We sell garden and pool equipment under our own brand, mostly online. We need a cordless tracked pool-cleaning robot for owners of private pools, and parcel damage and returns are where we lose money today.

1. Volume is 20,000 a year. It will retail at about €700, so the packed unit may cost us €190 at most.
2. It cleans the floor and walls of chlorinated pools with up to 300 m² of floor and 3 m of water.
3. It runs 2.5 hours on a charge and recharges in under 3 hours.
4. Protection is IP68. No voltage in it exceeds 30 V DC, since people share the water with it.
5. It collects leaves, and grit down to 0.2 mm. It holds at least 2.5 litres and 1 kg of wet dirt, and is emptied without turning the machine over.
6. It scrubs as it drives. The owner replaces the worn scrubbing surface without tools.
7. It crosses drain covers that stand 5 mm proud.
8. It measures at most 530 x 470 x 310 mm and weighs at most 10 kg dry.
9. It sinks by itself and stays upright. It can be pulled out full of water by hand, by a pole hook 40 mm wide or by a 3 mm cord.
10. The owner picks "off" or one of at least three programs with wet hands and without a phone.
11. It survives a 0.8 m drop in its carton. Worn or broken running gear can be changed without opening anything watertight.
12. The maker should be an appliance firm with its own plastics moulding, machine shop and assembly lines. It should have regular suppliers of pressings, castings, extrusions, rubber, foam, textiles, electronics, motors and batteries.

**Design reasoning**

**What the water asks for**

At 3 m the outside pressure is 1000 x 9.8 x 3 = 29 kPa. That loads every sealed wall, so the sealed volume should be small and the rest of the body should flood. A flooded body is heavy to lift: 8 kg of machine plus the water inside comes to about 230 N at the surface. That is the load for every lifting point.

In the water the machine must weigh very little, or it can't climb. Foam floats high in the shell trim it to an estimated 3.5 N. They also put the centre of buoyancy about 4 mm above the centre of mass, which keeps it upright.

**Moving dirt without chopping it**

A pump ahead of the filter would push leaves through its blades. I put the pumps after the filter. Two propellers blow out of the roof, the hull falls below outside pressure, and water enters a 176 x 36 mm slot in the belly. It lifts a silicone flap and leaves its dirt in a basket.

At an estimated 17 m³/h the flap's 172 x 30 mm mouth sees 0.0047 / 0.0052 = 0.9 m/s, well above the settling speed of sand. When the pumps stop, the flap shuts the dirt in.

One propeller at the same water speed would be 66 x √2 = 93 mm across and would take the centre line. Two at x ±66 leave the middle free for the lifting eye. Each turns at 2,000 rpm and needs about 0.066 N m with its seal, against the motor's 0.08 N m.

The basket lifts out through a lid behind the roof hump. Inside it is about 207 x 106 x 163 mm less a 186 x 46 x 38 mm intake chimney, or 3.2 litres. Its cloth is 150 micron polyester. A rib under the lid holds the basket down on its lip seal.

**One motor a side for track and brush**

A separate motor for each brush adds two motors, two drivers and two rotating seals, which the cost target won't carry. Instead each front wheel has a 58-tooth internal gear of module 2. A 12-tooth pinion drives it from behind, and an equal gear takes the brush off it in front. The brush turns 58/12 = 4.8 times as fast as the wheel, so its fins scrub instead of rolling.

The gearmotor gives 0.55 N m. Through 4.83:1 that is 2.7 N m, and I rate the wheel at 2.2 after losses. The brush takes an estimated 0.2 N m, which is 1.0 at the wheel. Weight and drag, about 5.5 N over two sides at 76 mm, add 0.2. The rest covers seal drag, track flexing and caught leaves.

The track is endless TPU. Its inner teeth are narrower than the gaps in the wheels, so it drives without a tensioner. Wheels and gears are acetal. Chlorine attacks it slowly, so a soak in pool water must prove their life, or they need another plastic. The wheels turn on HDPE bushings that water lubricates: a quarter of 230 N on a 30 x 27 mm bore is only 0.07 MPa, and steel ball bearings would rust.

**One dry box with four turning shafts**

Four separately sealed motors would need four housings and a cable gland each. One box holds the motors, battery and main board, and four shafts leave it. Each runs in a standard ball bearing behind a greased double-lip seal. Magnetic couplings would remove those seals but cost more and slip under load, so I accept seals as wearing parts. A worn one can let water reach the lithium pack and start a fire, so a water sensor on the box's floor stops the motors and charging. It sits at the rear edge, where water also gathers on a climb. That isn't enough: before release the pack needs a watertight, vented case of its own, and the sensor must also cut the pack off inside that case, or its leads keep a wet main board live.

Box and lid are flame-retardant PC-ABS because a lithium pack is inside. A 3 mm O-ring in a 2.3 mm groove is squeezed 23%, and sixteen screws close the joint. Ribs 18 mm high stiffen the lid. A relief valve lets out the gas of a failing cell, and its hole serves the leak test.

An Oldham coupling joins each gearmotor to its output shaft, since a motor on a bent steel bracket never lines up exactly with a moulded seat.

For the carton drop, a cradle and a foam pad hold the 640 g battery down. A saddle rib under each gearmotor's tail keeps its 360 g from bending the 2 mm bracket when the carton lands on its base. Nothing holds the tail when it lands on its top, so each needs a strap as well.

**Power under 30 V**

Six cells in series reach 25.2 V when full. Seven would reach 29.4 V and leave hardly any margin. Two strings give 142 Wh. The load is 2 x 18.5 W for the pumps, 2 x 7 W for the tracks and 2 W for the rest, 53 W in all. At 95% of the pack that runs 142 x 0.95 / 53 = 2.5 h. A 3 A adapter needs 6.4 / 3 = 2.1 h plus the taper at the end, an estimated 2.4 h.

A roof knob has five detents: off in the middle and four programs. Its magnet works Hall switches through the plastic, so no wet shaft enters the electronics. The off position opens the main switch without the controller.

**How the pieces are made at 20,000 a year**

- Hull, shell, roof, filter lid, front panel and knob are injection moulded in ASA, which stands sun and chlorine. Walls are 2.5 to 3 mm, and 5 at the tail lip's root, with about 1° of draft.
- Side frames, eye, guide rings and impellers are glass-filled PP, which takes up almost no water.
- Light bars are blue-tinted PC. Side covers and wheel faces are painted ABS.
- Drive and brush shafts are turned from 316 stainless.
- Motor brackets and pump clamps are stamped from galvanised steel, which suffices in the dry box.
- Flaps, lip seal and suction strip are moulded rubber or silicone. Filter cloth and gaskets are die-cut.
- Motors, bearings, shaft seals, couplings, battery, sensors, connectors and screws are bought.

**Cables, assembly and service**

Motor, battery and water sensor leads stay in the box. Five cables reach it through M12 plugs: two lights, knob, range sensor and charge socket. The four from the shell have loops, so it can lie beside the hull while they are plugged in. No cable crosses a moving joint.

The box is filled, closed and leak-tested first, then gets its guide rings and impellers and goes into the hull. The shell follows with roof, lights and floats, then brushes, side frames, gears, wheels, tracks and covers. The basket and its lid go in last.

In service a thin blade between hull and side frame frees the side covers' hooks, and the wheel faces are prised off. Each wheel is then held by one screw and a keyed disc. The brush sleeve is slit along its length and buttons onto its cores with twelve studs, so it should peel off by hand.

**Check against the brief**

1. Cost: not costed; the packed unit must be quoted against €190 before tooling. The shared gear drive, the single dry box, plastic bushings and lip seals serve it.
2. Floor: to be tested. In 2.5 h at 0.19 m/s a 240 mm strip sweeps 410 m², which leaves little overlap on 300 m², so the route and its turns have to be worked out.
   Walls: to be tested, and the largest doubt. The jets push with about 4.7 kg/s x 0.9 m/s = 4 N, which at a friction of 0.6 gives 2.4 N of grip. Climbing takes 5.5 N, weight and drag together. Low pressure under the belly must supply the rest; 60 Pa over 0.09 m² would press with 5.4 N more, which adds 3.2 N of grip. If a trial measures less, the belly needs a skirt ahead of the intake and beside it too.
3. Run time: 2.5 h by calculation, with a new pack and no reserve for ageing, which would take cells above 3.2 Ah; to be tested. Charging: estimated 2.4 h, to be tested.
4. Voltage: met, 25.2 V against 30. IP68: to be tested.
5. Dirt: 3.2 litres against 2.5, met. The cloth stops 0.15 mm, but the joints round the basket are to be tested with 0.2 mm grit, as is the 1 kg load. The basket lifts out upward, met.
6. Tool-free brush change: to be tested, for the pull that the studs need.
7. Drain covers: to be tested. The lowest hard edge clears them, 6 mm up under the side covers, on new tracks. Lugs worn by 1 mm use up that gap, so the tracks need a wear mark or the covers a higher edge. The rubber lip and brush fins must bend without lifting a machine that weighs 3.5 N in the water.
8. Size: met, about 475 x 419 x 278 mm against 530 x 470 x 310. Mass: about 8 kg estimated, to be weighed.
9. Sinking and staying upright: to be tested. Trapped air may leave only about 2 N until the first climb tips it out.
   Lifting: the eye's crown sees about 28 MPa. Glass-filled PP breaks at about 80, but at a weld line near half that, so the gate must keep the line off the crown. The tail lip sees 5 MPa under a hand and more under a hook, which is to be tested. Should only the hook's 40 mm of its 118 bear, with the pull at the lip's edge, a plain 3 mm lip would see 77 MPa, past ASA's yield of about 45 with 23 kg hanging. So the lip thickens to 5 mm at its root, which sees 230 x 20 / (40 x 5² / 6) = 28 MPa. The 3 mm wall it hangs from has six ribs 12 mm high. At least two of them stand over the hook wherever it grips, and they keep that wall to about 22 MPa. The roof between eye and shell is to be tested.
10. Controls: met by the knob, with off and four settings against three. The programs themselves aren't in the model yet.
11. Carton drop: open. Carton, cushions and the gearmotors' straps have yet to be designed, then the packed machine dropped from 0.8 m. Running gear: met for tracks, wheels, gears and brushes; missed for drive shafts, their bearings, seals and gearmotors, which can't be changed without opening the dry box. For those, the closed and tested dry box is sold as a spare from release, to be swapped whole. The buyer has still to say whether that will do.
12. Maker: not chosen yet. The pieces call for the moulding, machining and assembly listed, and for all the suppliers but those of castings and extrusions.

The design also has 103 screws, the price of a body that can be repaired.

Besides the miss under 11, one more need is missed: the model still lacks the battery pack's own case and the cut-off inside it. The case's vent, its sealed lead, the cut-off's circuit and the room for it all have to be worked out. Walls of 2 mm with 0.5 mm of play make the pack 5 mm higher, which leaves 6.5 mm between the main board and the pump clamps' screws. They also add about 85 g, or 0.8 N that the floats must carry.

design.py (build123d, millimetres) builds the pieces and their assembly, and ends with product, the parts list, where each made piece names the folder of its shop programs. Its other words: bodies: what moves as one, the first standing still; joins: how the copies of a body hold; joints: a tree, each at 0 in the pose drawn; after: joints that move first; holds_by: the pair that keeps a setting, or hand, or load; stops: copies that meet at the end of a range; couples: gears, screws, belts and cables; followers: pushed along until they touch; rolls: how it runs on the floor; springs: their two ends; cables: drawn only; order: each copy with the way it comes from, and how far; show: about six seconds of the product at work; comes_out: pulls right out; along: threaded on before the wire is fixed; in_place: wound, tied or threaded where it sits; limbs: a latch, tab or flap that bends as part of its piece; yearly: how many are made in a year; spec: the ratings, loads, sizes and flows of such a product; drives: what moves each axis; tools: tool points with their payload. Part 1 of 4:

FILE: design.py
"""Tracked cordless pool cleaner. The nose looks to -y and the robot's left is +x."""

import functools
import math

from build123d import *


SIDES = (1, -1)  # left, right
UP, DOWN, AHEAD, ASTERN = (0, 0, 1), (0, 0, -1), (0, -1, 0), (0, 1, 0)
DRAFT, FINE_DRAFT, SHUT_OFF = 1, 0.6, 4  # walls; bosses, ribs and bores; where one half of a mould shuts on the other
WALL, COVER_WALL, RIB = 3, 2.5, 1.8
ROOT_R, RIB_R = 1.2, 0.8  # inside corners of the mouldings: between walls, and at the root of a rib
PILOT = {2.9: 2.3, 3.5: 2.8, 4.2: 3.3}  # by tapping screw
CLEAR = {2.5: 2.9, 2.9: 3.3, 3: 3.4, 3.5: 3.9, 4.2: 4.6}
BOSS = {2.9: 6.4, 3.5: 7.2, 4.2: 8.6}

# Running gear
FRONT_Y, FRONT_R, REAR_R, WHEELBASE = -153, 76, 48, 344  # radii over the lugs
REAR_Y = FRONT_Y + WHEELBASE
AXLE_SPAN = math.hypot(WHEELBASE, FRONT_R - REAR_R)
AXLE_TILT = math.degrees(math.atan2(FRONT_R - REAR_R, WHEELBASE))
TRACK_X, TRACK_W, TRACK_BAND = 160, 45, 3.5
LUGS, LUG_H, LUG_ROOT, LUG_TIP = 42, 2, 8.5, 5.5
COG_H, COG_ROOT, COG_TIP, COG_ROWS = 3, 5.6, 3.8, ((1, 8.8), (13.2, 37.5))  # inner teeth; two staggered rows
FRONT_COGS, REAR_COGS = 36, 22
FRONT_RIM, REAR_RIM = FRONT_R - LUG_H - TRACK_BAND, REAR_R - LUG_H - TRACK_BAND
WEB_X, WEB, RIM_W, HUB_L, HUB_D, HUB_BORE = 169.5, 3, 28, 19, 35.5, 30  # wheels
MODULE, RING_TEETH, PINION_TEETH, SHIFT, BACKLASH, FACE_W = 2, 58, 12, 0.4, 0.4, 8
MESH = MODULE * (RING_TEETH - PINION_TEETH) / 2
GEAR_X, GEAR_HUB, GEAR_FLOOR = 160.5, 15, 3
DRIVE_Y, DRIVE_Z = FRONT_Y + MESH, FRONT_R
BUSH_X, BUSH_R, BUSH_FLANGE, BUSH_PLAY, STUB_D = 159, 18.5, 2.2, 0.3, 24
DISC_X, DISC_T = WEB_X + HUB_L + 0.3, 3  # the disc is screwed down on the stub's end
BUSH_L = DISC_X - BUSH_X - 0.15
FRAME_X, FRAME_R, FRAME_REAR_R, PAD_R, PAD_X = 155, 67, 39, 39, 151
FRAME_SCREWS = ((-122, 44), (-34, 34), (-34, 99), (80, 28), (95, 84))  # y, z
FRAME_SEAT, DRIVE_BOSS, BRUSH_BOSS = 4.4, 6, 11
COVER_X, COVER_H, COVER_SLOPE, COVER_EDGE = 200, 9.5, 2, 3.5
COVER_TAIL, COVER_TAIL_SLOPE = AXLE_SPAN + 15, 6  # behind this the cover falls away to its rim
VENT_U, VENT_R, VENT, VENTS, VENT_STEP = AXLE_SPAN + 7, 17, (1.4, 3.6), 9, 22.5  # an arc of slots in its tail
COVER_POSTS, COVER_HOOKS = (125, 270), ((95, 46), (290, 30))  # along and across the axle line
HOOK_W, HOOK_T, BARB = 12, 1.6, 0.9
FACE_R, FACE_X, FACE_DEPTH, FACE_FLOOR_R, FACE_RING_R, FACE_HUB_R = 63, 207, 4.5, 57, 23, 14
FACE_SEAT, FACE_HOOK_R = 24, 26

# Brush
BRUSH_DIP = 39.2  # its axis lies this far below straight ahead, seen from the front axle; the floor bends each passing fin
BRUSH_Y, BRUSH_Z = FRONT_Y - MESH * math.cos(math.radians(BRUSH_DIP)), FRONT_R - MESH * math.sin(math.radians(BRUSH_DIP))
BRUSH_R, BRUSH_X, BRUSH_L, FINS, FIN_T, FIN_PARTS, SLIT = 47.5, 5, 136, 24, 2, 6, 1.2
SLEEVE_R, SLEEVE_BORE_R, CORE_FLANGE_R, CORE_FLANGE = 35.5, 32.5, 39, 2.5
FIN_TURN = 180 / FINS  # the sleeve's seam lies between two fins, and the gear's teeth in line with the fins
CORE_L, CORE_RECESS, CORE_HUB, CORE_KEYS = 69, 7.5, 16, 3
SLEEVE_SEAM, STUD_D, STUD_BARB, STUD_Y, STUDS = 1.8, 3.4, 0.7, 4.6, (14.5, 35.5, 56.5)  # along a core
HEX, JOURNAL_D, JOURNAL_L, BRUSH_SHAFT_X, BRUSH_SHAFT_L = 8, 6, 9, 1, 155
SUPPORT_T, SUPPORT_SCREWS = 3, ((9, -122), (-9, -122))

# Body. Outlines are the left half, from the nose to the tail: x, y, corner radius.
BELLY_Z, CHIN_Z, FLARE_Z, SEAM_Z, CREASE_Z, BROW_Z = 14, 101, 148, 158, 164, 235
NOSE_AXIS_Y, CHIN_R, CREASE_R, BROW_R, FOREHEAD_R = 700, 901.5, 910, 850, 235  # the nose is bowed about an upright axis
BELLY_PLAN = ((93, -215), (144.5, -138, 20), (144.5, 96, 20), (120, 176, 20))
FLARE_PLAN = ((127, -215), (147, -138, 20), (147, 176, 20), (124, 208, 20))
CREASE_PLAN = ((129, -215), (168, -120, 40), (159, 180, 28), (128, 220, 28))
SHELL_LEANS = (18, 19, 30, 35)  # facet, side, rear corner, tail
HOOD_Y, HOOD_R, BELLY_EDGE = -139.5, 50, 6
FLUTE_PITCH, FLUTE_W, FLUTE_H, FLUTE_Z, FLUTES = 8, 4, 0.7, (100, 145), 30
BUMPER_Y, BUMPER_Z, BUMPER_H = 168, 142, 0.8  # a raised band round the tail, under the flare
LIP_H = 3
DECK_Z, DECK_TILT, DECK_STEP = 223, 7.3, 5  # at y = 0
DECK = Plane((0, 0, DECK_Z), x_dir=(1, 0, 0), z_dir=(0, math.sin(math.radians(DECK_TILT)), math.cos(math.radians(DECK_TILT))))
DECK_NOSE, DECK_PLAN, DECK_LEAN = (0, -152, 680), ((124.5, -133, 10), (124.5, 180, 18)), 25
ROOF_TOP, ROOF_CREST_Y, ROOF_LONG_R, ROOF_CROSS_R, ROOF_END, ROOF_LEANS, ROOF_EDGE = 257.5, -55, 265, 1500, 26, (30, 35, 40), 5
ROOF_SCREWS = [(s * x, y) for s in SIDES for x, y in ((101, -116), (103, 3))]
ROOF_PAD, COLLAR_Z, ROOF_LAND = 3.5, 244, 220  # a level land under the rear rim takes the gate
ROOF_VENTS, ROOF_VENT_D = [(s * x, y) for s in SIDES for x, y in ((33, -85), (20, -46))], 4  # the air must get out from between the roof's ribs, or the robot floats
GATE_X, GATE_POCKET, GATE_POCKET_DEPTH = 25, (12, 4.4, 1), 0.8  # the gates of roof and front panel lie at pockets in the shell
LID_FRONT, LID_CROWN, LID_R, LID_APEX = 32, 13, 1500, 90
HINGE_V, HINGE_H, HINGE_X, HINGE_W, PIN_D, PIN_L = 34, 4, 60, 4, 3, 14
PIN_FLOAT, CLIP_END, JAW_T, JAW_GAP = 1, 2, 1.4, 1.1  # a wall closes each clip beyond the pin's end, and its rear jaw springs
LATCH_V, LATCH_DEPTH, LATCH_X, LATCH_BARB = 145, 15, 112.35, 0.95  # a pull of 25 N on the tab opens it
LID_RIBS, LID_RIB_GAP = (HINGE_V + 7, 80, 120, 160), 1.5
BAY_W, BAY_Y, BAY_COLLAR_Z, BAY_DRAFT = 224, (45, 168), 174, 2.3  # the basket's opening
DIMPLE_ROWS, DIMPLE_PITCH, DIMPLE_Z, DIMPLE_X, FIELD_DEPTH = 8, 8, (185.5, 229), 118, 0.5
LIGHT_X, LIGHT_Z, LIGHT_PITCH, LIGHT_W, LIGHT_H, LIGHT_SLANT, LIGHTS = 45, 171, 16, 13.5, 9, 7.5, 5
LENS_W, LENS_H, LENS_WALL, LENS_BOARD_Y, LENS_TURN, POTTING = 95, 18, 1.6, -186.5, 5, 3.5
LENS_X, LENS_Z = LIGHT_X + ((LIGHTS - 1) * LIGHT_PITCH + LIGHT_W - LIGHT_SLANT) / 2, LIGHT_Z + LIGHT_H / 2
LENS_SCREWS, LENS_SEAT_Z, LIGHT_BOARD = ((55, -177), (98, -173)), LENS_Z + LENS_H / 2 + 0.05, (LENS_W - 3.7, LENS_H - 3.9, 1.5)
LED_ROOM = (87.6, 12, 1.5)  # the board laps its rim by 1.8 at the ends and 1 at the sides, and has 0.2 of play
PANEL, PANEL_PLAY = ((118, 105, 16), (126, SEAM_Z)), 0.25  # x, z
BEZEL, FUNNEL, THROAT = ((24.5, 106, 7), (33.5, 156, 6)), ((18.5, 109.5, 5), (25.5, 143, 4)), ((11.5, 113.5, 6), (13, 137, 6))
SCOOP, SCOOP_AT, SCOOP_TURN = ((-8, -32), (100, -32), (100, 13.5), (2.5, 13.5, 7)), (39, -200.6, 125), 3  # its floor runs out toward the side
SONAR_Z, SONAR_Y, SONAR_D = 125, -198, 20
PANEL_SCREWS, PANEL_LUG_Y = [(s * 78, z) for s in SIDES for z in (117, 145)], -186
SLOT_X, TOWER_D, TOWER_BORE = 151.2, 10.6, 6.4  # the shell is screwed on before the side frames; in service a long driver passes between them and the hull
TOWERS = [(s * x, y, z0, z1) for s in SIDES for x, y, z0, z1 in ((SLOT_X, -134, 150, 167), (SLOT_X, -78, 150, 179), (SLOT_X, 60, 150, 168), (35, 193, 136.5, 176))]
GRIP_W, GRIP_Y, GRIP_Z, GRIP_LIP_Y, GRIP_LIP_H = 120, 177, 135, 199.8, 20  # recess under the tail, with a lip for hand and retrieval hook
GRIP_LIP_ROOT, GRIP_RIBS, GRIP_RIB_H = 5, (8, 24, 46), 12  # a hook 40 wide that pulls 230 N at the lip's edge bends its root at 28 MPa, and always has two ribs above it
SOCKET_AT, SOCKET_WELL, SOCKET_THREAD, SOCKET_NOSE = (-88, 198, 177), 25, 8.5, 10.4

# Knob and eye
KNOB_Y, KNOB_Z, KNOB_R, KNOB_H, KNOB_GAP, KNOB_FLUTES = -96, 245, 23.5, 27, 0.8, 12
STEM_D, STEM_L, MAGNET_R, DETENT_R, DETENT_STEP, DETENTS, STOP_R, STOP_ARC = 8, 10, 16, 14, 22.5, 5, (16.3, 19.6), 30
KNOB_SWING = DETENT_STEP * (DETENTS - 1) / 2
BALL_D, BALL_Z, SPRING_D, SPRING_L, SPRING_WIRE, SPRING_FREE = 4, 2, 3.6, 11, 0.4, 14
SWITCH_BOARD, SWITCH_BOARD_Y, SWITCH_BOARD_Z = (32, 13, 4), -14.5, -4.5  # from the knob's seat
EYE_Y, EYE_TOP, EYE_R, EYE_W, EYE_LEAN, TURRET_R, TURRET_Z = -58, 278, 8.5, 10, 3, 12, 271
EYE_SEAT_Z, EYE_SCREW_X, EYE_FLANGE, EYE_WALL, ROOF_BEAM_Y, ROOF_BEAM_Z = 246, 18, 4.4, 3, -78.5, 234

# Sealed unit
BOX_W, BOX_L, BOX_Y, BOX_Z, BOX_TOP, BOX_WALL, BOX_CORNER = 216, 142, -59.5, 33, 114, 3.5, 6  # width and length inside the mouth
BOX_FLOOR, LID_TOP, BOX_EDGE = BOX_Z + BOX_WALL, BOX_TOP + BOX_WALL, 1.5 * BOX_WALL
FLOOR_RIB_H, LID_RIB_H, LID_RIM_H = 10.5, 18, 9  # the ribs bear 3 m of water, and the rim keeps the lid flat on its seal
BOX_FLANGE, CORD, GROOVE_W, GROOVE_DEPTH, GROOVE_OUT, GROOVE_R = 15, 3, 4, 2.3, 4, 0.4
HAUNCH, GUSSET_H = 8.5, 22  # 3.7 is left under the groove, and a gusset takes each screw's 130 N to the wall at 9 MPa
BOX_SCREWS = [(s * x, BOX_Y + t * y) for s in SIDES for t in SIDES for x, y in ((113.5, 76.5), (118.5, 24), (67.5, 81.5), (22.5, 81.5))]
BOX_FEET, FOOT_Z = [(s * 80, y) for s in SIDES for y in (-112, -4)], 21
FOOT_SOCKET, FOOT_SOCKET_H = (9.6, 8.95, 4.3), 2.5  # the front feet stand in sockets, which line the drive shafts up with the side frames
GEARHEAD_X, GEARHEAD_D, GEARHEAD_PCD, GEARHEAD_PILOT, MOTOR_SHAFT_D = 75, 37, 31, 12, 6
BRACKET_T, BRACKET_W, BRACKET_Z, BRACKET_FOOT, BRACKET_TOP, BRACKET_HOLES = 2, 40, 48, 18, 96, (11.5, 11)
MOTOR_D, SADDLE_X, SADDLE_Z, SADDLE_T, SADDLE_PLAY = 36, 15, 68, 2.6, 0.2  # a saddle carries each gearmotor's tail
BEARING_X, SHAFT_D, SHAFT_FLAT, COLLAR_D, COLLAR_L, SHAFT_L, FLAT_L, TAIL_L, TAIL_FLAT_L = 111, 8, 3, 11, 3.5, 30, 13.5, 11, 6.5
TAP_DEPTH, DRILL_DEPTH = 8.5, 11  # M3 in the shafts' ends
COUPLING_X, COUPLING_D, COUPLING_L, COUPLING_HUB = 86.5, 17, 20, 6.7  # it floats, so the shaft has two bearings only: the 608 and the side frame
SET_SCREWS = ((COUPLING_HUB / 2, MOTOR_SHAFT_D / 2 - 0.5), (COUPLING_L - COUPLING_HUB / 2, SHAFT_FLAT))  # along the coupling, and the flat that each bears on
B608, B625, SEAL_W = (8, 22, 7), (5, 16, 5), 7  # bore, outside, width; the DIN 3760 seals have the same outsides
SEAT_L, SEAT_GRIP = B608[2] + SEAL_W + 1, 0.06  # the seats are bored this much under size
PUMP_X, PUMP_Y, PUMP_D, PUMP_L, PUMP_TOP, PUMP_PEG_R, PUMP_SHAFT_L, PUMP_FLAT = 66, -34, 42, 55, 161, 12.5, 35, 2
CLAMP_T, CLAMP_SPAN, CLAMP_W, CLAMP_END, CLAMP_HOLE, SHEET_CORNER = 1.5, 60, 22, 6, 10, 4
RING_Z, RING_BORE, RING_H, RING_SCREW_R, RING_THROAT, RING_FLARE = 175, 68, 50.5, 17.5, 21, 2.4
RING_GIRTH, RING_PARTING = RING_BORE / 2 + RING_FLARE + 2.3, RING_H - 4  # the ring is widest under its gasket, where it is parted and gated
# A pump moves 8.5 m3/h against 2.6 kPa at 2000 rpm, and takes 0.058 N m and 0.008 more for its seal.
# The water passes the ring's arms at 0.84 m/s (2820 mm2), and the blades advance 1.17 m/s.
IMPELLER_Z, IMPELLER_D, IMPELLER_HUB, IMPELLER_H, BLADES, BLADE_ARC, BLADE_PITCH, BLADE_T, BLADE_Z = 182, 66, 26, 17, 3, 60, 35, 2.4, 2.4
GASKET_D, GASKET_T, GASKET_SQUEEZED = (69, 82), 5, 3.5  # the ring's rim may land on it 1.8 to any side, and 1 high or low
OUTLET_Z, OUTLET_H, OUTLET_D, OUTLET_EAR_R, OUTLET_TURN = RING_Z + RING_H + GASKET_SQUEEZED, 21, 73, 45, -38
PORTS, PORT_Y, PORT_FLANGE, PORT_TAIL, PLUG_L = (-44, -22, 0, 22, 44), -77, 2.5, 11, 44  # M12 sockets in the lid, and their plugs
LID_HOLES = [*[(x, PORT_Y) for x in PORTS], (0, PUMP_Y)]  # the last takes the relief valve
BATTERY, BATTERY_Y, PAD_T, PAD_SQUEEZED, PAD_CORNER = (114, 70, 40), -40, 3, 2, 4
WATER_SENSOR, WATER_SENSOR_AT = (16, 10, 5), (-92, 2)  # at the floor's rear edge, where water also gathers on a climb
CRADLE_Z, CRADLE_TOP = 46, BOX_FLOOR + BATTERY[2] + PAD_SQUEEZED + 2
CRADLE_SCREWS = [(s * 67, BATTERY_Y + t * 24) for s in SIDES for t in SIDES]
BOARD, BOARD_T, BOARD_Z = (150, 88, 3), 1.6, CRADLE_TOP + 8.5  # width, length, corner
BATTERY_PLUG, PUMP_PLUG, DRIVE_PLUG = 33, 50, 65  # places of the side-entry sockets along the board
BOARD_HOLES = [(s * 53, t * 22) for s in SIDES for t in SIDES]

# Water path and floats
FLOOR_Z = BELLY_Z + WALL
INTAKE, INTAKE_Y, INTAKE_H, MOUTH = (176, 36), 86, 16.5, (172, 30)  # 17 m3/h at 2.6 kPa
BASKET_Z, STEP_W, LIP_W, LIP_PRESSED = FLOOR_Z + 4.5, 4.8, 7, 0.6  # the basket stands on a step of the intake's collar, and presses a lip seal round it
BASKET, BASKET_Y, BASKET_H, BASKET_WALL, BASKET_DRAFT = (214, 113), 105.5, 165, 2.2, 1
CHIMNEY_H, FLAP_T, FLAP_LAP, FLAP_RIBS, FLAP_STALKS, STALK_D, STALK_EDGE = 40, 1.6, 3, 11, (-75, -25, 25, 75), 4, 5.5
WINDOW_Z, WINDOW_BAR, MESH_T, MESH_LAP, MESH_CORNER, CATCH_Z, CATCH_H, CATCH_OUT = (22, 131), 7, 0.5, 4, 3, 149, 5.5, 2
TONGUE_H, TONGUE_PLAY, SKIRT, LOOP_W = 8, 0.15, 2, 24  # the basket's rim lies in a groove of its cover, with no more play than the cloth's mesh
HANDLE_L, HANDLE_W, HANDLE_T, HOLD_DOWN = 96, 16, 4.4, 6  # the lid's middle rib ends this far above the deck
HANDLE_FOOT = HANDLE_W + 3.5  # its legs widen toward the cover
DRAINS, DRAIN_D = [(s * 42, -58) for s in SIDES], 50
STRIP_W, STRIP_L, STRIP_H, STRIP_LIP, STRIP_Y, STRIP_STALKS, PLUG_HOLE = 240, 14, 10, 1.2, 121, (-110, -66, -22, 22, 66, 110), 5
# The floats hang high in the shell: the robot sinks with 3.5 N, and its centre of buoyancy lies 4 above its centre of mass.
NOSE_FLOAT, NOSE_FLOAT_AT, NOSE_FLOAT_PEGS = (220, 37), (0, -147.5, 187), ((-70, 0), (70, 0))
SIDE_FLOAT, SIDE_FLOAT_AT, SIDE_FLOAT_PEGS = (30, 96), (125, -57, 177), ((0, -28), (0, 28))
PEG_D, PEG_GRIP, PEG_RISE = 8, 1, 10  # a peg ends this far above the float's foot


def slope(degrees):
    return math.tan(math.radians(degrees))


def polar(radius, degrees, centre=(0, 0)):
    return centre[0] + radius * math.cos(math.radians(degrees)), centre[1] + radius * math.sin(math.radians(degrees))


def level(z):
    return Plane.XY.offset(z)


def across(y):
    """The upright plane at y. Its coordinates are x and z, and it looks ahead."""
    return Plane.XZ.offset(-y)


def rect(width, length, radius=0, at=(0, 0)):
    return [(at[0] + i * width / 2, at[1] + j * length / 2, radius) for i, j in ((1, -1), (1, 1), (-1, 1), (-1, -1))]


def both(half):
    return [*half, *[(-p[0], *p[1:]) for p in reversed(half)]]


def inset(corners, steps):
    """Moves each edge of an anticlockwise outline inward, by one step or by a step of its own."""
    steps = steps if isinstance(steps, (list, tuple)) else [steps] * len(corners)
    moved = []
    for k, p in enumerate(corners):
        before, here, after = (Vector(*q[:2]) for q in (corners[k - 1], p, corners[(k + 1) % len(corners)]))
        a, b = (here - before).normalized(), (after - here).normalized()
        turn = a.cross(b).Z
        q = here + (b * steps[k - 1] - a * steps[k]) / turn
        radius = p[2] if len(p) > 2 else 0
        moved.append((q.X, q.Y, radius and max(radius - math.copysign(1, turn) * min(steps[k - 1], steps[k]), 0.3)))
    return moved


def outline(corners, plane=Plane.XY):
    """A face through corners (u, v) or (u, v, radius)."""
    runs = []
    for k, p in enumerate(corners):
        before, here, after = (Vector(*q[:2]) for q in (corners[k - 1], p, corners[(k + 1) % len(corners)]))
        a, b, radius = (before - here).normalized(), (after - here).normalized(), p[2] if len(p) > 2 else 0
        half = math.radians(a.get_angle(b)) / 2
        reach = radius / math.tan(half)
        runs.append((here + a * reach, here + (a + b).normalized() * (radius / math.sin(half) - radius), here + b * reach) if radius else (here,))
    edges = []
    for run, following in zip(runs, runs[1:] + runs[:1]):
        edges += [Edge.make_three_point_arc(*run)] if len(run) > 1 else []
        edges.append(Edge.make_line(run[-1], following[0]))
    return Face(Wire(edges)).moved(plane.location)


def ruled(*sections):
    """A solid through (corners, plane) sections."""
    return Solid.make_loft([outline(*section).outer_wire() for section in sections], ruled=True)


def tapered(corners, plane, height, draft=DRAFT):
    """An outline raised from its plane, narrowing by one draft or by a draft for each edge."""
    drafts = draft if isinstance(draft, (list, tuple)) else [draft] * len(corners)
    return ruled((corners, plane), (inset(corners, [abs(height) * slope(d) for d in drafts]), plane.offset(height)))


def rounded(solid, radius, way=DOWN):
    """A solid with the edges rounded of the face that lies farthest that way."""
    return solid.fillet(radius, solid.faces().sort_by(Axis((0, 0, 0), way))[-1].edges())


def blended(room, radius, *features):
    """A hollow less what stands in it, with the roots of those features rounded."""
    left = room.cut(*features)
    return left.fillet(radius, new_edges(room, *features, combined=left))


def post(at, diameter, length, way=UP, draft=FINE_DRAFT):
    """A round boss or core pin of that diameter at its start, narrowing along its way."""
    plane = Plane(at, z_dir=way)
    return Solid.make_cone(diameter / 2, diameter / 2 - length * slope(draft), length, plane) if draft else Solid.make_cylinder(diameter / 2, length, plane)


def pilot(at, screw, length, way=UP):
    """The cored hole of a tapping screw."""
    return post(at, PILOT[screw] + 0.1, length, way)


def rib(start, end, z, height, thickness=RIB):
    """A rib between two points of the plan, thickest at z."""
    run = Vector(*end) - Vector(*start)
    middle = (Vector(*start) + Vector(*end)) / 2 + Vector(0, 0, z)
    return tapered(rect(run.length, thickness), Plane(middle, x_dir=run, z_dir=UP), height, FINE_DRAFT)


def turned(profile, at=(0, 0, 0)):
    """An (r, z) outline turned about the upright through a point."""
    return Solid.revolve(outline(profile, Plane.XZ), 360, Axis.Z).moved(Location(at))


def rooted(at, diameter, length, way=UP, radius=ROOT_R):
    """A round boss on a flat wall, with its root rounded."""
    root, foot = diameter / 2, diameter / 2 + radius + 0.1
    return turned([(0, -0.5), (foot, -0.5), (foot, 0), (root, 0, radius), (root - length * slope(FINE_DRAFT), length), (0, length)]).moved(aim(at, way))


def screw_slot(u, v, way, width):
    """A slot for a screw at u, v that opens along v."""
    return [(u + i * (width / 2 + 0.2 * bool(r)), v + way * (10 if r else -width / 2), 0 if r else width / 2 - 0.1) for i, r in ((-1, 0), (1, 0), (1, 1), (-1, 1))]


def aim(at, way):
    return Plane(at, z_dir=way).location


def on_side(side, x, y, z, turn=0):
    """The place of a piece of the running gear: its z looks outward, and its x astern, raised by turn."""
    return Plane((side * x, y, z), x_dir=ASTERN, z_dir=(side, 0, 0)).location * Rotation(0, 0, side * turn)


# ---------------------------------------------------------------- body


def forehead_centre():
    """The centre of the forehead's arc, as a radius about the nose's axis and a height."""
    crease, brow = Vector(CREASE_R, CREASE_Z), Vector(BROW_R, BROW_Z)
    chord = brow - crease
    return (crease + brow) / 2 + Vector(-chord.Y, chord.X).normalized() * math.sqrt(FOREHEAD_R**2 - chord.length**2 / 4)


def forehead(depth, z):
    """The radius about the nose's axis at a height, less a depth."""
    centre = forehead_centre()
    return centre.X + math.sqrt((FOREHEAD_R - depth) ** 2 - (z - centre.Y) ** 2)


@functools.cache
def nose(depth=0.0, upper=True):
    """All that lies behind the bowed front, less a depth: the forehead, or the face below the crease."""
    arc = lambda z: (forehead(depth, z), z)
    face = lambda z: (CHIN_R - depth + (CREASE_R - CHIN_R) * (z - CHIN_Z) / (CREASE_Z - CHIN_Z), z)
    with BuildPart() as body:
        with BuildSketch(Plane((0, NOSE_AXIS_Y, 0), x_dir=AHEAD, z_dir=(-1, 0, 0)).rotated((0, 0, -30))):
            with BuildLine():
                if upper:
                    ThreePointArc(arc(140), arc(200), arc(262))
                    Polyline(arc(262), (400, 262), (400, 140), arc(140))
                else:
                    Polyline(face(0), face(200), (400, 200), (400, 0), close=True)
            make_face()
        revolve(axis=Axis((0, NOSE_AXIS_Y, 0), UP), revolution_arc=60)
    return body.part


def band(depth, z0, z1):
    """The upright belt line between seam and crease, less a depth."""
    lean = lambda z: depth + (z - CREASE_Z) * slope(DRAFT)
    sides = ruled(*[(inset(both(CREASE_PLAN), lean(z)), level(z)) for z in (z0, z1)])
    return sides & post((0, NOSE_AXIS_Y, z0 - 1), 2 * (CREASE_R - lean(z0 - 1)), z1 - z0 + 2, draft=DRAFT)


def deck_plan():
    return [DECK_NOSE, *both(DECK_PLAN)]


def deck_height(y):
    return DECK_Z - y * slope(DECK_TILT)


@functools.cache
def shell_body(depth=0.0):
    """The shell as one solid, less a depth."""
    leans = [*SHELL_LEANS, *SHELL_LEANS[-2::-1], 0]
    plan = lambda z: inset(both(CREASE_PLAN), [depth / math.cos(math.radians(a)) + (z - CREASE_Z) * slope(a) for a in leans])
    radii = lambda z: [(*p[:2], q[2] and q[2] - depth - (z - CREASE_Z) / 6) for p, q in zip(plan(z), inset(both(CREASE_PLAN), 0))]
    with BuildPart() as body:
        loft([outline(radii(z), level(z)) for z in (SEAM_Z - 8, BROW_Z + 10)], ruled=True)
        add(nose(depth), mode=Mode.INTERSECT)
        split(bisect_by=DECK.offset(-DECK_STEP - depth), keep=Keep.BOTTOM)
        if not depth:
            ledge = body.faces().sort_by(Axis(DECK.origin, DECK.z_dir))[-1]
            fillet(ledge.edges().filter_by(lambda e: e.center().Y > -125), 4)
        add(band(depth, SEAM_Z - bool(depth), BROW_Z + 12), mode=Mode.INTERSECT)
        foot = inset(deck_plan(), depth / math.cos(math.radians(DECK_LEAN)) - (DECK_STEP + depth + 1) * slope(DECK_LEAN))
        add(tapered(foot, DECK.offset(-DECK_STEP - depth - 1), DECK_STEP + 1, DECK_LEAN))
        if depth == WALL:
            ledge, deck = body.faces().filter_by(DECK).sort_by(Axis(DECK.origin, DECK.z_dir))
            fillet([*ledge.outer_wire().edges(), *deck.edges()], ROOT_R)
    return body.part


def light_windows(side, grow=0.0):
    """The five slanted segments of a light bar."""
    first = [(0, 0), (LIGHT_W, 0), (LIGHT_W - LIGHT_SLANT, LIGHT_H), (-LIGHT_SLANT, LIGHT_H)]
    return [inset([(side * (LIGHT_X + k * LIGHT_PITCH + x), LIGHT_Z + z, 1) for x, z in first[::side]], -grow) for k in range(LIGHTS)]


def dimples():
    """Three-sided dents in the forehead, which fade toward the edge of their field."""
    centre, radius, dents = forehead_centre(), FOREHEAD_R - FIELD_DEPTH, []
    low, high = (math.asin((z - centre.Y) / radius) for z in DIMPLE_Z)
    reach = round(2 * DIMPLE_X / DIMPLE_PITCH) - 1
    for row in range(DIMPLE_ROWS):
        for column in range(-reach, reach + 1):
            upright = (row + column) % 2
            rise = low + (high - low) * (row + (0.4 if upright else 0.7) + 0.2) / (DIMPLE_ROWS + 0.5)
            ring = centre.X + radius * math.cos(rise)
            swing = math.asin(column * DIMPLE_PITCH / 2 / ring)
            size = 0.9 + 0.45 * min(row, DIMPLE_ROWS - 1 - row, (reach - abs(column)) // 2)
            size = min(size, 2.25)
            out = Vector(math.sin(swing), -math.cos(swing), 0)
            at = Vector(0, NOSE_AXIS_Y, centre.Y + radius * math.sin(rise)) + out * ring
            plane = Plane(at, x_dir=(math.cos(swing), math.sin(swing), 0), z_dir=out * math.cos(rise) + Vector(UP) * math.sin(rise))
            mouth = outline([polar(size * 1.2, 90 + 180 * (not upright) + 120 * k) for k in range(3)], plane.offset(0.2 * size * 0.4))
            dents.append(Solid.make_loft([mouth.outer_wire(), Vertex(at - plane.z_dir * size * 0.4)], ruled=True))
    return dents


def bay(grow=0.0):
    return inset(rect(BAY_W, BAY_Y[1] - BAY_Y[0], 12, (0, sum(BAY_Y) / 2)), -grow)


def hinge_point(x):
    return DECK.from_local_coords((x, HINGE_V, HINGE_H))


def knuckle(x, way, width=HINGE_W):
    """A hinge lug, in the deck's coordinates, that stands on the deck (way 1) or hangs from the lid (way -1).."""
    radius, foot = HINGE_H - 0.6, HINGE_H - way * (HINGE_H + 1.2)
    side = [(HINGE_V + i * half, z, r) for i, half, z, r in ((1, radius + 1.2, foot, 0), (1, radius - 0.6, HINGE_H + way * radius, 2.8), (-1, radius - 0.6, HINGE_H + way * radius, 2.8), (-1, radius + 1.2, foot, 0))]
    slab = Solid.extrude(outline(side[::way], Plane.YZ.offset(x - width)), (2 * width, 0, 0))
    return slab & tapered(rect(width, 40, at=(x, HINGE_V)), level(foot), way * 12)


def hook(u, v, root, catch, barb=BARB, ramp=0.0, nose=3.5):
    """A snap hook that hangs from z = root. Its barb looks away from the x axis, and catches at v, z = catch.."""
    s, tip, lean = math.copysign(1, v), catch - nose, (root - catch + nose - 3.5) * slope(FINE_DRAFT)
    side = [(barb, root), (-HOOK_T - lean, root), (-HOOK_T + 0.05, tip), (-0.5, tip), (barb, tip + 2.4), (barb, catch - ramp), (0, catch)]
    blade = Solid.extrude(outline([(v + s * a, z) for a, z in side], Plane.YZ.offset(u - HOOK_W)), (2 * HOOK_W, 0, 0))
    return blade & tapered(rect(HOOK_W + 2 * lean, 20, at=(u, v)), level(root), tip - 0.5 - root, FINE_DRAFT)


def latch_catches():
    catch = DECK.from_local_coords((0, LATCH_V, -LATCH_DEPTH))
    return [tapered(rect(8, HOOK_W + 6, at=(s * (BAY_W / 2 + 1), catch.Y)), level(BAY_COLLAR_Z - 1), 25, 3).split(DECK.offset(-LATCH_DEPTH), Keep.BOTTOM) for s in SIDES]


def hinge_bore(side):
    return post(hinge_point(side * (HINGE_X - HINGE_W)), PIN_D + 0.25, 2 * HINGE_W, (side, 0, 0), 0)


def light_openings():
    return [tapered(window, across(-186), 26, -FINE_DRAFT) for s in SIDES for window in light_windows(s)]


def float_pegs():
    floats = [(NOSE_FLOAT_AT, NOSE_FLOAT_PEGS), *[((s * SIDE_FLOAT_AT[0], *SIDE_FLOAT_AT[1:]), SIDE_FLOAT_PEGS) for s in SIDES]]
    return [Vector(at) + (*peg, PEG_RISE) for at, pegs in floats for peg in pegs]


def panel_gate():
    """On the front panel's top edge, in the middle of its wall."""
    ring = CHIN_R + (CREASE_R - CHIN_R) * (SEAM_Z - PANEL_PLAY - CHIN_Z) / (CREASE_Z - CHIN_Z) - 0.2 - COVER_WALL / 2
    return GATE_X, NOSE_AXIS_Y - math.sqrt(ring**2 - GATE_X**2)


def gate_pockets():
    """Room for the vestiges of two gates: the roof's in the deck, and the front panel's under the shell's edge.."""
    x, y = panel_gate()
    return [tapered(rect(*GATE_POCKET, (x, ROOF_END - 0.8)), DECK, -GATE_POCKET_DEPTH, 15), tapered(rect(*GATE_POCKET, (x, y + 0.9)), level(SEAM_Z), GATE_POCKET_DEPTH, 15)]


def make_shell():
    field = [(-DIMPLE_X, DIMPLE_Z[0], 2), (DIMPLE_X, DIMPLE_Z[0], 2), (DIMPLE_X + 2, DIMPLE_Z[1], 2), (-DIMPLE_X - 2, DIMPLE_Z[1], 2)]
    bar = light_windows(1)
    frames = [inset([(s * x, z, r) for x, z, r in (bar[0][0], bar[-1][1], bar[-1][2], bar[0][3])[::s]], -1.4) for s in SIDES]
    with BuildPart() as fittings:
        add([post((x, y, z1), BOSS[2.9], 45, draft=-FINE_DRAFT) for x, y, _, z1 in TOWERS])
        add([post((s * x, y, LENS_SEAT_Z), BOSS[2.9], 30, draft=-FINE_DRAFT) for s in SIDES for x, y in LENS_SCREWS])
        add([post((x, y, deck_height(y) - ROOF_PAD), 9, 5, draft=-FINE_DRAFT) for x, y in ROOF_SCREWS])
        add([post(at, PEG_D, 50, draft=-FINE_DRAFT).cut(post(at, PEG_D - 2.4, 50)) for at in float_pegs()])
        add(tapered(bay(2), level(BAY_COLLAR_Z), 50, -BAY_DRAFT))
        add(post((*SOCKET_AT[:2], SOCKET_AT[2] - WALL), SOCKET_WELL + 2 * COVER_WALL, 30, draft=-2))
        add([pilot((x, y, z1), 2.9, 30) for x, y, _, z1 in TOWERS], mode=Mode.SUBTRACT)
        add([pilot((s * x, y, LENS_SEAT_Z), 2.9, 26) for s in SIDES for x, y in LENS_SCREWS], mode=Mode.SUBTRACT)
    with BuildPart() as shell:
        add(shell_body())
        add(shell_body(WALL).cut(*fittings.solids()), mode=Mode.SUBTRACT)
        # Openings for the basket and under the roof, and the well of the charge socket
        add(tapered(bay(), level(BAY_COLLAR_Z - 1), 60, -BAY_DRAFT), mode=Mode.SUBTRACT)
        add(tapered(rect(2 * (PUMP_X + 42), 130, 42, (0, PUMP_Y - 23)), level(210), 40, -DRAFT), mode=Mode.SUBTRACT)
        add([rounded(post(SOCKET_AT, SOCKET_WELL, 30, draft=-2), ROOT_R), post(SOCKET_AT, 12.2, WALL + 1, DOWN, 0)], mode=Mode.SUBTRACT)
        add([post((x, y, deck_height(y) - 6), CLEAR[2.9], 10, draft=0) for x, y in ROOF_SCREWS], mode=Mode.SUBTRACT)
        add(gate_pockets(), mode=Mode.SUBTRACT)
        add([knuckle(s * HINGE_X, 1).moved(DECK.location) for s in SIDES])
        add([*latch_catches(), *[hinge_bore(s) for s in SIDES]], mode=Mode.SUBTRACT)
        # Dimpled field and light bars
        add(tapered(inset(field, 0.8), across(-135), 90, -DRAFT).cut(nose(FIELD_DEPTH)), mode=Mode.SUBTRACT)
        add([tapered(frame, across(-185), 30, -DRAFT).cut(nose(FIELD_DEPTH)) for frame in frames], mode=Mode.SUBTRACT)
        add(light_openings(), mode=Mode.SUBTRACT)
        add(dimples(), mode=Mode.SUBTRACT)
    return shell.part


@functools.cache
def roof_crown(depth):
    """All that lies under the roof's doubly curved top, less a depth."""
    with BuildPart() as crown:
        for x in (-150, 0, 150):
            arc = [polar(ROOF_LONG_R - depth, 90 + turn, (ROOF_CREST_Y, ROOF_TOP - ROOF_LONG_R - x**2 / (2 * ROOF_CROSS_R))) for turn in (-28, 0, 28)]
            with BuildSketch(Plane.YZ.offset(x)):
                with BuildLine():
                    ThreePointArc(*arc)
                    Polyline(arc[2], (arc[2][0], 170), (arc[0][0], 170), arc[0])
                make_face()
        loft()
    return crown.part


@functools.cache
def roof_body(depth=0.0):
    """The roof hump as one solid, less a depth. It reaches below the deck."""
    front, side, rear = ROOF_LEANS
    leans, below = [front, side, rear, side, front], 12
    plan = [DECK_NOSE, *both([DECK_PLAN[0], (DECK_PLAN[1][0], ROOF_END, 24)])]
    at = lambda h: [(*p[:2], q[2] * (1 - h / 130) - depth) for p, q in zip(inset(plan, [0.3 + depth / math.cos(math.radians(a)) + h * slope(a) for a in leans]), plan)]
    with BuildPart() as body:
        loft([outline(at(h), DECK.offset(h)) for h in (-below, 34)], ruled=True)
        add(roof_crown(depth), mode=Mode.INTERSECT)
        fillet(body.faces().sort_by(Axis.Z)[-1].edges(), ROOF_EDGE - depth)
    return body.part


def switch_pocket(grow=0.0):
    return inset(rect(*SWITCH_BOARD, (0, KNOB_Y + SWITCH_BOARD_Y)), -grow)


def outlet_screws():
    return [polar(OUTLET_EAR_R, turn, (s * PUMP_X, PUMP_Y)) for s in SIDES for turn in (OUTLET_TURN * s, 180 + OUTLET_TURN * s)]


def make_roof():
    seat, floor, turret_foot = (0, KNOB_Y, KNOB_Z), KNOB_Z - COVER_WALL, ROOF_TOP - 1.5
    spring, stop = polar(DETENT_R, 90, seat), [polar(STOP_R[k], s * STOP_ARC / 2, seat) for k, s in ((0, -1), (1, -1), (1, 1), (0, 1))]
    bosses = [(x, y, OUTLET_Z + COVER_WALL) for x, y in outlet_screws()] + [(s * EYE_SCREW_X, EYE_Y, EYE_SEAT_Z) for s in SIDES] + [(x, y, deck_height(y) - 1) for x, y in ROOF_SCREWS]
    with BuildPart() as fittings:
        add([post(at, BOSS[2.9], 26, draft=-FINE_DRAFT) for at in bosses])
        add([post((s * PUMP_X, PUMP_Y, COLLAR_Z), OUTLET_D + 4.6, 20, draft=-DRAFT) for s in SIDES])
        add(post((0, KNOB_Y, floor), 2 * (KNOB_R + 0.8 + WALL), 20, draft=-DRAFT))
        add(post((0, EYE_Y, EYE_SEAT_Z), 2 * (TURRET_R + 0.8), 14, draft=-FINE_DRAFT))
    # The eye's flange bears on the turret's wall, and ribs take its pull to the collars and the side walls
    with BuildPart() as ribs:
        add([rib(*ends, ROOF_TOP, EYE_SEAT_Z + 0.3 - ROOF_TOP, 2) for ends in [((0, EYE_Y + TURRET_R - 1), (0, 12)), *[((s * 20, EYE_Y), (s * 36, EYE_Y)) for s in SIDES]]])
        add([rib((-half, y), (half, y), ROOF_TOP, z - ROOF_TOP, 2) for half, y, z in ((29, PUMP_Y, COLLAR_Z), (122, ROOF_BEAM_Y, ROOF_BEAM_Z))])
    with BuildPart() as roof:
        add(roof_body())
        split(bisect_by=DECK, keep=Keep.TOP)
        split(bisect_by=level(ROOF_LAND), keep=Keep.TOP)
        add(blended(roof_body(COVER_WALL), RIB_R, *fittings.solids()).cut(*ribs.solids()), mode=Mode.SUBTRACT)
        add([pilot(at, 2.9, 26) & roof_body(COVER_WALL) for at in bosses], mode=Mode.SUBTRACT)
        add(turned([(0, turret_foot), (TURRET_R + 0.8, turret_foot), (TURRET_R, TURRET_Z, 2), (0, TURRET_Z)], (0, EYE_Y, 0)))
        add(post((0, EYE_Y, TURRET_Z - COVER_WALL), 2 * (TURRET_R - 2), TURRET_Z - EYE_SEAT_Z, DOWN, -2.5), mode=Mode.SUBTRACT)
        add(tapered(rect(EYE_W + 0.6, 2 * EYE_R + 0.2, 0.4, (0, EYE_Y)), level(TURRET_Z - COVER_WALL), 5, 0), mode=Mode.SUBTRACT)
        add([post((s * PUMP_X, PUMP_Y, COLLAR_Z - 1), OUTLET_D + 0.3, 20, draft=-DRAFT) for s in SIDES] + [rounded(post(seat, 2 * (KNOB_R + 0.8), 20, draft=-DRAFT), RIB_R)], mode=Mode.SUBTRACT)
        dial = [Plane((*polar(KNOB_R + 5, turn, seat), KNOB_Z), x_dir=(*polar(1, turn), 0), z_dir=UP) for turn in (k * DETENT_STEP - KNOB_SWING - 90 for k in range(DETENTS))]
        add([tapered(rect(4, 1.2), plane, 12, -DRAFT).cut(roof_crown(0.4)) for plane in dial], mode=Mode.SUBTRACT)  # a tick for each setting
        add([post((x, y, COLLAR_Z), ROOF_VENT_D, ROOF_TOP - COLLAR_Z, draft=0) for x, y in ROOF_VENTS], mode=Mode.SUBTRACT)  # air vents
        # Bush, end stop, detent pocket and switch pocket of the knob
        add([post((0, KNOB_Y, floor), STEM_D + 5, STEM_L - COVER_WALL, DOWN), post(seat, STEM_D + 4, 1.5), tapered(stop, level(KNOB_Z), 6, FINE_DRAFT)])
        add([post((*spring, floor), BALL_D + 4.4, SPRING_L - 0.5, DOWN), post((*spring, KNOB_Z), BALL_D + 4, 2.5)])
        add(tapered(switch_pocket(2), level(floor), SWITCH_BOARD_Z - BOARD_T - POTTING + COVER_WALL, FINE_DRAFT))
        add([tapered(switch_pocket(0.15), level(KNOB_Z + SWITCH_BOARD_Z), -10, -FINE_DRAFT), tapered(switch_pocket(-0.6), level(floor), -3, -FINE_DRAFT)], mode=Mode.SUBTRACT)
        add([post((0, KNOB_Y, KNOB_Z + 2), STEM_D + 0.45, 15, DOWN), post((*spring, KNOB_Z + BALL_Z - BALL_D / 2 - SPRING_L), BALL_D - 0.13, 20, draft=-FINE_DRAFT)], mode=Mode.SUBTRACT)
    return roof.part


@functools.cache
def lid_body(depth=0.0):
    """The filter lid as one solid in the deck's coordinates, less a depth."""
    (half, end, corner), lean = DECK_PLAN[1], math.cos(math.radians(DECK_LEAN))
    plan = inset(both([(half, LID_FRONT - 30), (half, end, corner)]), 0.5 + depth / lean - 6 * slope(DECK_LEAN))
    with BuildPart() as body:
        add(tapered(plan, level(-6), 22, DECK_LEAN))
        add(Solid.make_sphere(LID_R - depth, Plane((0, LID_APEX, LID_CROWN - LID_R), x_dir=DOWN, z_dir=(1, 0, 0))), mode=Mode.INTERSECT)
        fillet(body.faces().sort_by(Axis.Z)[-1].edges().filter_by(lambda e: e.center().Y > LID_FRONT), 3.5 - depth)
        split(bisect_by=level(-bool(depth)), keep=Keep.TOP)
    return body.part


def lid_swing():
    """The lid opens until its front edge lands on the deck."""
    edge = Vector(LID_FRONT - HINGE_V, LID_CROWN - (LID_APEX - LID_FRONT) ** 2 / (2 * LID_R) - HINGE_H)
    return round(180 + math.degrees(math.asin(HINGE_H / edge.length) - math.atan2(edge.Y, edge.X)))


def lid_front():
    """What is cut off the lid ahead of its hinge line."""
    return Solid.extrude(outline([(LID_FRONT + 0.2, 20), (0, 20), (0, -1), (HINGE_V + 1.5, -1), (LID_FRONT - 0.2, 1.3)], Plane.YZ.offset(-130)), (260, 0, 0))


def make_filter_lid():
    hinges, end, grip = [s * HINGE_X for s in SIDES], DECK_PLAN[1][1], PIN_D / 2 - 0.2
    near, reach, jaw = HINGE_W / 2 + 0.7, PIN_L / 2 + PIN_FLOAT, HINGE_V + grip - 0.1
    throat = [(HINGE_V + i * half, z) for i, half, z in ((1, grip + 0.6, 0), (1, grip, 2), (1, grip, HINGE_H), (-1, grip, HINGE_H), (-1, grip, 2), (-1, grip + 0.6, 0))]
    # The first rib closes the gap at the hinge, and the middle one holds the basket down
    ribs = [rib((-122, v), (122, v), LID_CROWN, (LID_RIB_GAP if k else 0.2) - LID_CROWN) for k, v in enumerate(LID_RIBS)]
    ribs += [rib((0, LID_RIBS[1]), (0, LID_RIBS[2]), LID_CROWN, HOLD_DOWN - LID_CROWN)]
    ribs += [rib((x, HINGE_V), (x, LID_RIBS[2]), LID_CROWN, LID_RIB_GAP - LID_CROWN) for hinge in hinges for x in (hinge - reach - CLIP_END / 2, hinge + reach + CLIP_END / 2)]
    with BuildPart() as clips:
        add([knuckle(x + t * (near + reach + CLIP_END) / 2, -1, reach + CLIP_END - near) for x in hinges for t in SIDES])
        extrude(outline([(LID_FRONT - 0.1, 20), (0, 20), (0, HINGE_H + 1), (HINGE_V - 3.6, HINGE_H + 1), (LID_FRONT - 0.3, HINGE_H + 4.6)], Plane.YZ), 130, both=True, mode=Mode.SUBTRACT)
        # Each rear jaw is a leaf that stands free of the front jaw and of the end wall
        add([tapered(rect(2 * reach + 0.4, 6, at=(x, jaw - JAW_GAP + 3)), level(0), 10, FINE_DRAFT) for x in hinges], mode=Mode.SUBTRACT)
        add([rib((x + t * near, jaw + JAW_T / 2), (x + t * (reach - JAW_GAP), jaw + JAW_T / 2), 10, -9, JAW_T) for x in hinges for t in SIDES])
        add([post((x - reach, HINGE_V, HINGE_H), PIN_D, 2 * reach, (1, 0, 0), 0) for x in hinges], mode=Mode.SUBTRACT)
        extrude([outline(throat, Plane.YZ.offset(x)) for x in hinges], reach, both=True, mode=Mode.SUBTRACT)
    with BuildPart() as lid:
        add(lid_body())
        add(lid_body(COVER_WALL).cut(*ribs), mode=Mode.SUBTRACT)
        add(lid_front(), mode=Mode.SUBTRACT)
        # Air vents, finger tab, hinge clips and latches
        add([post((s * 4, v + 3, 4), 2, LID_CROWN, draft=0) for s in SIDES for v in LID_RIBS], mode=Mode.SUBTRACT)
        add(tapered(rect(60, 10, 4, (0, end + 2)), Plane.XY, COVER_WALL, 5))
        add(clips.part)
        add([tapered(rect(HINGE_W + 0.6, 8, at=(x, HINGE_V - 1.5)), level(6), 8, 0) for x in hinges], mode=Mode.SUBTRACT)
        add([hook(LATCH_V, s * LATCH_X, 5.8, 0.15 - LATCH_DEPTH, LATCH_BARB, LATCH_BARB).rotate(Axis.Z, 90) for s in SIDES])
    return lid.part


def make_knob():
    top, gap = KNOB_H - COVER_WALL, KNOB_GAP
    stop = KNOB_SWING + STOP_ARC / 2 + math.degrees(math.asin((RIB / 2 - 0.22) / STOP_R[0]))
    with BuildPart() as knob:
        add(turned([(0, gap), (KNOB_R, gap), (KNOB_R - 1.2, KNOB_H, 2.5), (0, KNOB_H)]))
        add(post((0, 0, gap), 2 * (KNOB_R - 3), top - gap, draft=2.5), mode=Mode.SUBTRACT)
        with PolarLocations(0, KNOB_FLUTES, start_angle=15):
            add(turned([(0, 9), (2.2, 12, 2), (3.2, KNOB_H + 1), (0, KNOB_H + 1)], (KNOB_R + 1, 0, 0)), mode=Mode.SUBTRACT)
        add(tapered(rect(3, 8, 1, (0, 7.5 - KNOB_R)), level(KNOB_H - 0.5), 1, 0), mode=Mode.SUBTRACT)  # index mark
        # Stem, stop ribs, detent ring and magnet boss
        add([post((0, 0, 1.5), STEM_D + 2, top - 1, draft=-FINE_DRAFT), post((0, 0, 1.5), STEM_D + 0.15, STEM_L + 1.8, DOWN)])
        add([rib(polar(4, s * stop), polar(KNOB_R - 2.6, s * stop), top + 0.5, 3 - top - 0.5) for s in SIDES])
        with BuildSketch(Plane.XZ):
            Polygon((DETENT_R - 1, 3), (DETENT_R + 1, 3), (DETENT_R + 1.25, top + 0.5), (DETENT_R - 1.25, top + 0.5), align=None)
        revolve(axis=Axis.Z)
        peak = BALL_Z + BALL_D / 2 / math.cos(math.radians(35))
        with PolarLocations(0, DETENTS, start_angle=90 - KNOB_SWING, angular_range=DETENT_STEP * DETENTS):
            add(Solid.extrude(outline([(-3 / slope(35), peak - 3), (3 / slope(35), peak - 3), (0, peak)], Plane.YZ.offset(DETENT_R - 2.5)), (5, 0, 0)), mode=Mode.SUBTRACT)
        add(post((0, -MAGNET_R, gap), 9.4, top, draft=-FINE_DRAFT))
        add([post((0, -MAGNET_R, gap), 6.15, 3, draft=0), post((0, -MAGNET_R, gap), 5, top - gap)], mode=Mode.SUBTRACT)
        add(pilot((0, 0, -STEM_L - 0.3), 4.2, top + STEM_L), mode=Mode.SUBTRACT)
    return knob.part


def eye_arch(radius, foot):
    top = EYE_TOP - EYE_SEAT_Z - EYE_R + radius
    side = [(-radius - 0.35, foot), (radius + 0.35, foot), (radius - 0.2, top, radius - 0.3), (-radius + 0.2, top, radius - 0.3)]
    return Solid.extrude(outline(side, Plane.YZ.offset(-EYE_W)), (2 * EYE_W, 0, 0))


def eye_sides(grow=0.0):
    """All that lies between the eye's two sides. They lean for the mould's halves to shut on."""
    foot = -EYE_FLANGE - 1
    width = EYE_W + grow + 2 * (TURRET_Z - EYE_SEAT_Z - foot) * slope(EYE_LEAN)
    return tapered(rect(width, 40), level(foot), EYE_TOP - EYE_SEAT_Z + 1 - foot, EYE_LEAN)


def make_eye():
    """Loop for a retrieval line, which lifts the robot full of water."""
    with BuildPart() as eye:
        add(eye_arch(EYE_R, -1))
        add(eye_sides(), mode=Mode.INTERSECT)
        add(tapered(rect(2 * EYE_SCREW_X + 9, 20, 4), level(0), -EYE_FLANGE))
        add(eye_arch(EYE_R - EYE_WALL, -EYE_FLANGE - 1) & eye_sides(1), mode=Mode.SUBTRACT)
        add([post((s * EYE_SCREW_X, 0, -EYE_FLANGE), CLEAR[2.9] + 0.1, EYE_FLANGE) for s in SIDES], mode=Mode.SUBTRACT)
    return eye.part

def lens_plane(side=1):
    """The lit face of a light board."""
    return Plane((side * LENS_X, LENS_BOARD_Y, LENS_Z), x_dir=(*polar(1, side * LENS_TURN), 0), z_dir=(*polar(1, side * LENS_TURN - 90), 0))


def lens_section(depth):
    return inset(rect(LENS_W, LENS_H, 3, (LENS_X, LENS_Z)), depth)


def lens_pocket():
    return tapered(lens_section(LENS_WALL), across(-170), 26, FINE_DRAFT)


def make_left_light_bar():
    back, top = lens_plane().offset(-BOARD_T - POTTING), LENS_Z + LENS_H / 2
    with BuildPart() as lens:
        add(tapered(lens_section(-0.4), across(-215), -42, FINE_DRAFT))
        add(nose(WALL + 0.1), mode=Mode.INTERSECT)
        with BuildPart(mode=Mode.PRIVATE) as ears:
            for x, y in LENS_SCREWS:
                add(tapered(rect(10, LENS_WALL - 0.2, at=(x, top - LENS_WALL / 2 + 0.1)), across(y + 4.5), 12, -FINE_DRAFT))
        split(bisect_by=back, keep=Keep.TOP)
        add(ears.part)
        extrude([outline(screw_slot(x, y, 1, CLEAR[2.9]), level(top - 4)) for x, y in LENS_SCREWS], 6, UP, mode=Mode.SUBTRACT)
        add(tapered(rect(*LED_ROOM, (LENS_X, LENS_Z)), across(-176), 40, FINE_DRAFT) & nose(WALL + 2.1), mode=Mode.SUBTRACT)
        add(lens_pocket().split(lens_plane(), Keep.BOTTOM), mode=Mode.SUBTRACT)
        skin = nose(FIELD_DEPTH - 0.2).cut(nose(WALL + 1))
        add([tapered(window, across(-188), 24, FINE_DRAFT) & skin for window in light_windows(1, 0.05)])
    return lens.part


def make_right_light_bar():
    with BuildPart() as lens:
        add(make_left_light_bar())
        mirror(about=Plane.YZ, mode=Mode.REPLACE)
    return lens.part


@functools.cache
def panel_body(depth=0.0):
    """All that lies behind the front panel's face, less a depth."""
    lean, (x, y, z) = (CREASE_R - CHIN_R) / (CREASE_Z - CHIN_Z), SCOOP_AT
    with BuildPart() as body:
        add(tapered(rect(280, 80, at=(0, 130)), across(-180), 40, 0) & nose(0.2 + depth, False))
        for s in SIDES:
            floor = Plane((s * x, y, z), x_dir=(*polar(1, s * SCOOP_TURN), 0), z_dir=(*polar(1, s * SCOOP_TURN - 90), -lean)).offset(-depth)
            add(tapered(inset([(s * u, *rest) for u, *rest in SCOOP[::s]], -0.4 * depth), floor, 8, -45), mode=Mode.SUBTRACT)
        if not depth:
            add(tapered(both(BEZEL), across(-199), 14, 12) & nose(-0.7, False))
        add(ruled((inset(both(FUNNEL), -1.3 * depth - 2), across(-209.5)), (inset(both(THROAT), -0.6 * depth), across(SONAR_Y + depth))), mode=Mode.SUBTRACT)
    return body.part


def make_front_panel():
    edge = inset(both(PANEL), PANEL_PLAY)
    with BuildPart() as hollow:
        add(tapered(inset(edge, 2.6), across(-179), 35, FINE_DRAFT))
        add(panel_body(COVER_WALL), mode=Mode.INTERSECT)
        fillet(hollow.edges(Select.NEW).filter_by(lambda e: e.center().Y < PANEL_LUG_Y), RIB_R)
    with BuildPart() as panel:
        add(tapered(edge, across(-212), -30, FINE_DRAFT) & panel_body())
        # Hollow back, sensor seat and screw bosses
        add(hollow.part, mode=Mode.SUBTRACT)
        add(nose(7, False).cut(tapered(rect(60, 38, at=(0, SONAR_Z + 3)), across(-185), 25, 0)), mode=Mode.SUBTRACT)
        add(post((0, SONAR_Y + 1, SONAR_Z), SONAR_D + 4.6, 9, ASTERN))
        fillet(panel.edges(Select.NEW), RIB_R)
        add(post((0, SONAR_Y - 1, SONAR_Z), SONAR_D + 0.04, 12, ASTERN, -FINE_DRAFT), mode=Mode.SUBTRACT)
        add([post((x, PANEL_LUG_Y, z), BOSS[2.9], 25, AHEAD, -FINE_DRAFT) & panel_body(COVER_WALL - 0.3) for x, z in PANEL_SCREWS])
        fillet(panel.edges(Select.NEW), RIB_R)
        add([pilot((x, PANEL_LUG_Y, z), 2.9, 26, AHEAD) & panel_body(COVER_WALL) for x, z in PANEL_SCREWS], mode=Mode.SUBTRACT)
    return panel.part


def hull_plan(z):
    return [tuple(a + (b - a) * (z - BELLY_Z) / (FLARE_Z - BELLY_Z) for a, b in zip(p, q)) for p, q in zip(both(BELLY_PLAN), both(FLARE_PLAN))]


def intake_plan(grow=0.0):
    return inset(rect(*INTAKE, 6, (0, INTAKE_Y)), -grow)


def grip_recess(depth):
    """The recess under the tail, grown by a depth.."""
    return rounded(tapered(inset(rect(GRIP_W, 80, 14, (0, GRIP_Y + 40)), -depth), level(0), GRIP_Z + depth), ROOT_R + depth, UP)


def grip_lip():
    """It hangs from the recess's roof on a rounded root, toward which it thickens astern."""
    tip, back = WALL / 2 - GRIP_LIP_H * slope(FINE_DRAFT), GRIP_LIP_ROOT - WALL / 2
    side = [(tip, -GRIP_LIP_H), (back, 0, ROOT_R), (back + ROOT_R, 0), (back + ROOT_R, 0.5), (-WALL, 0.5), (-WALL, 0), (-WALL / 2, 0, ROOT_R), (-tip, -GRIP_LIP_H)]
    return extrude(outline(side, Plane((0, GRIP_LIP_Y, GRIP_Z), x_dir=ASTERN, z_dir=(1, 0, 0))), GRIP_W / 2 - 1, both=True, mode=Mode.PRIVATE)


@functools.cache
def hull_body(depth=0.0):
    """The hull as one solid up to the seam, less a depth."""
    low, knee = BELLY_Z + depth, FLARE_Z + 0.8 * depth
    hood = inset([(HOOD_Y + 2, 0), (HOOD_Y, CHIN_Z, HOOD_R), (-260, CHIN_Z), (-260, 0)], -depth)
    with BuildPart() as body:
        loft([outline(inset(hull_plan(low), depth), level(low)), outline(inset(hull_plan(knee), depth), level(knee)), outline(inset(both(CREASE_PLAN), 0.3 + 1.7 * depth), level(SEAM_Z))], ruled=True)
        fillet(body.faces().sort_by(Axis.Z)[0].edges(), BELLY_EDGE - depth)
        add([Solid.extrude(outline(hood, Plane.YZ.offset(-200)), (400, 0, 0)), grip_recess(depth)], mode=Mode.SUBTRACT)
        if depth == WALL:
            fillet(body.edges(Select.NEW), ROOT_R)
        add(nose(depth, False), mode=Mode.INTERSECT)
    return body.part


def flank(side):
    """The hull's side wall. Its coordinates are y and, nearly, z."""
    lean = (FLARE_PLAN[1][0] - BELLY_PLAN[1][0]) / (FLARE_Z - BELLY_Z)
    return Plane((side * (BELLY_PLAN[1][0] - BELLY_Z * lean), 0, 0), x_dir=ASTERN, z_dir=(1, 0, -side * lean))


def flutes():
    """Slanted ribs on the flanks, up to the rear corner."""
    low, high = FLUTE_Z
    corner = lambda z: BELLY_PLAN[2][1] - 10 + (FLARE_PLAN[2][1] - BELLY_PLAN[2][1]) * (z - BELLY_Z) / (FLARE_Z - BELLY_Z)
    tops = [corner(high) - k * FLUTE_PITCH for k in range(FLUTES)]
    return [[(y - (high - low) - FLUTE_W, low), (y - (high - low), low), (y, high), (y - FLUTE_W, high)] for y in tops]


def tower_room(x, y, z1):
    """The counterbore under a shell screw."""
    return post((x, y, z1 - WALL), TOWER_BORE, z1 - 88, DOWN, -FINE_DRAFT)


def panel_opening():
    return Solid.extrude(outline(both([PANEL[0], (PANEL[1][0] + 0.5, SEAM_Z + 3.5)]), across(PANEL_LUG_Y - 0.5)), (0, -30, 0))
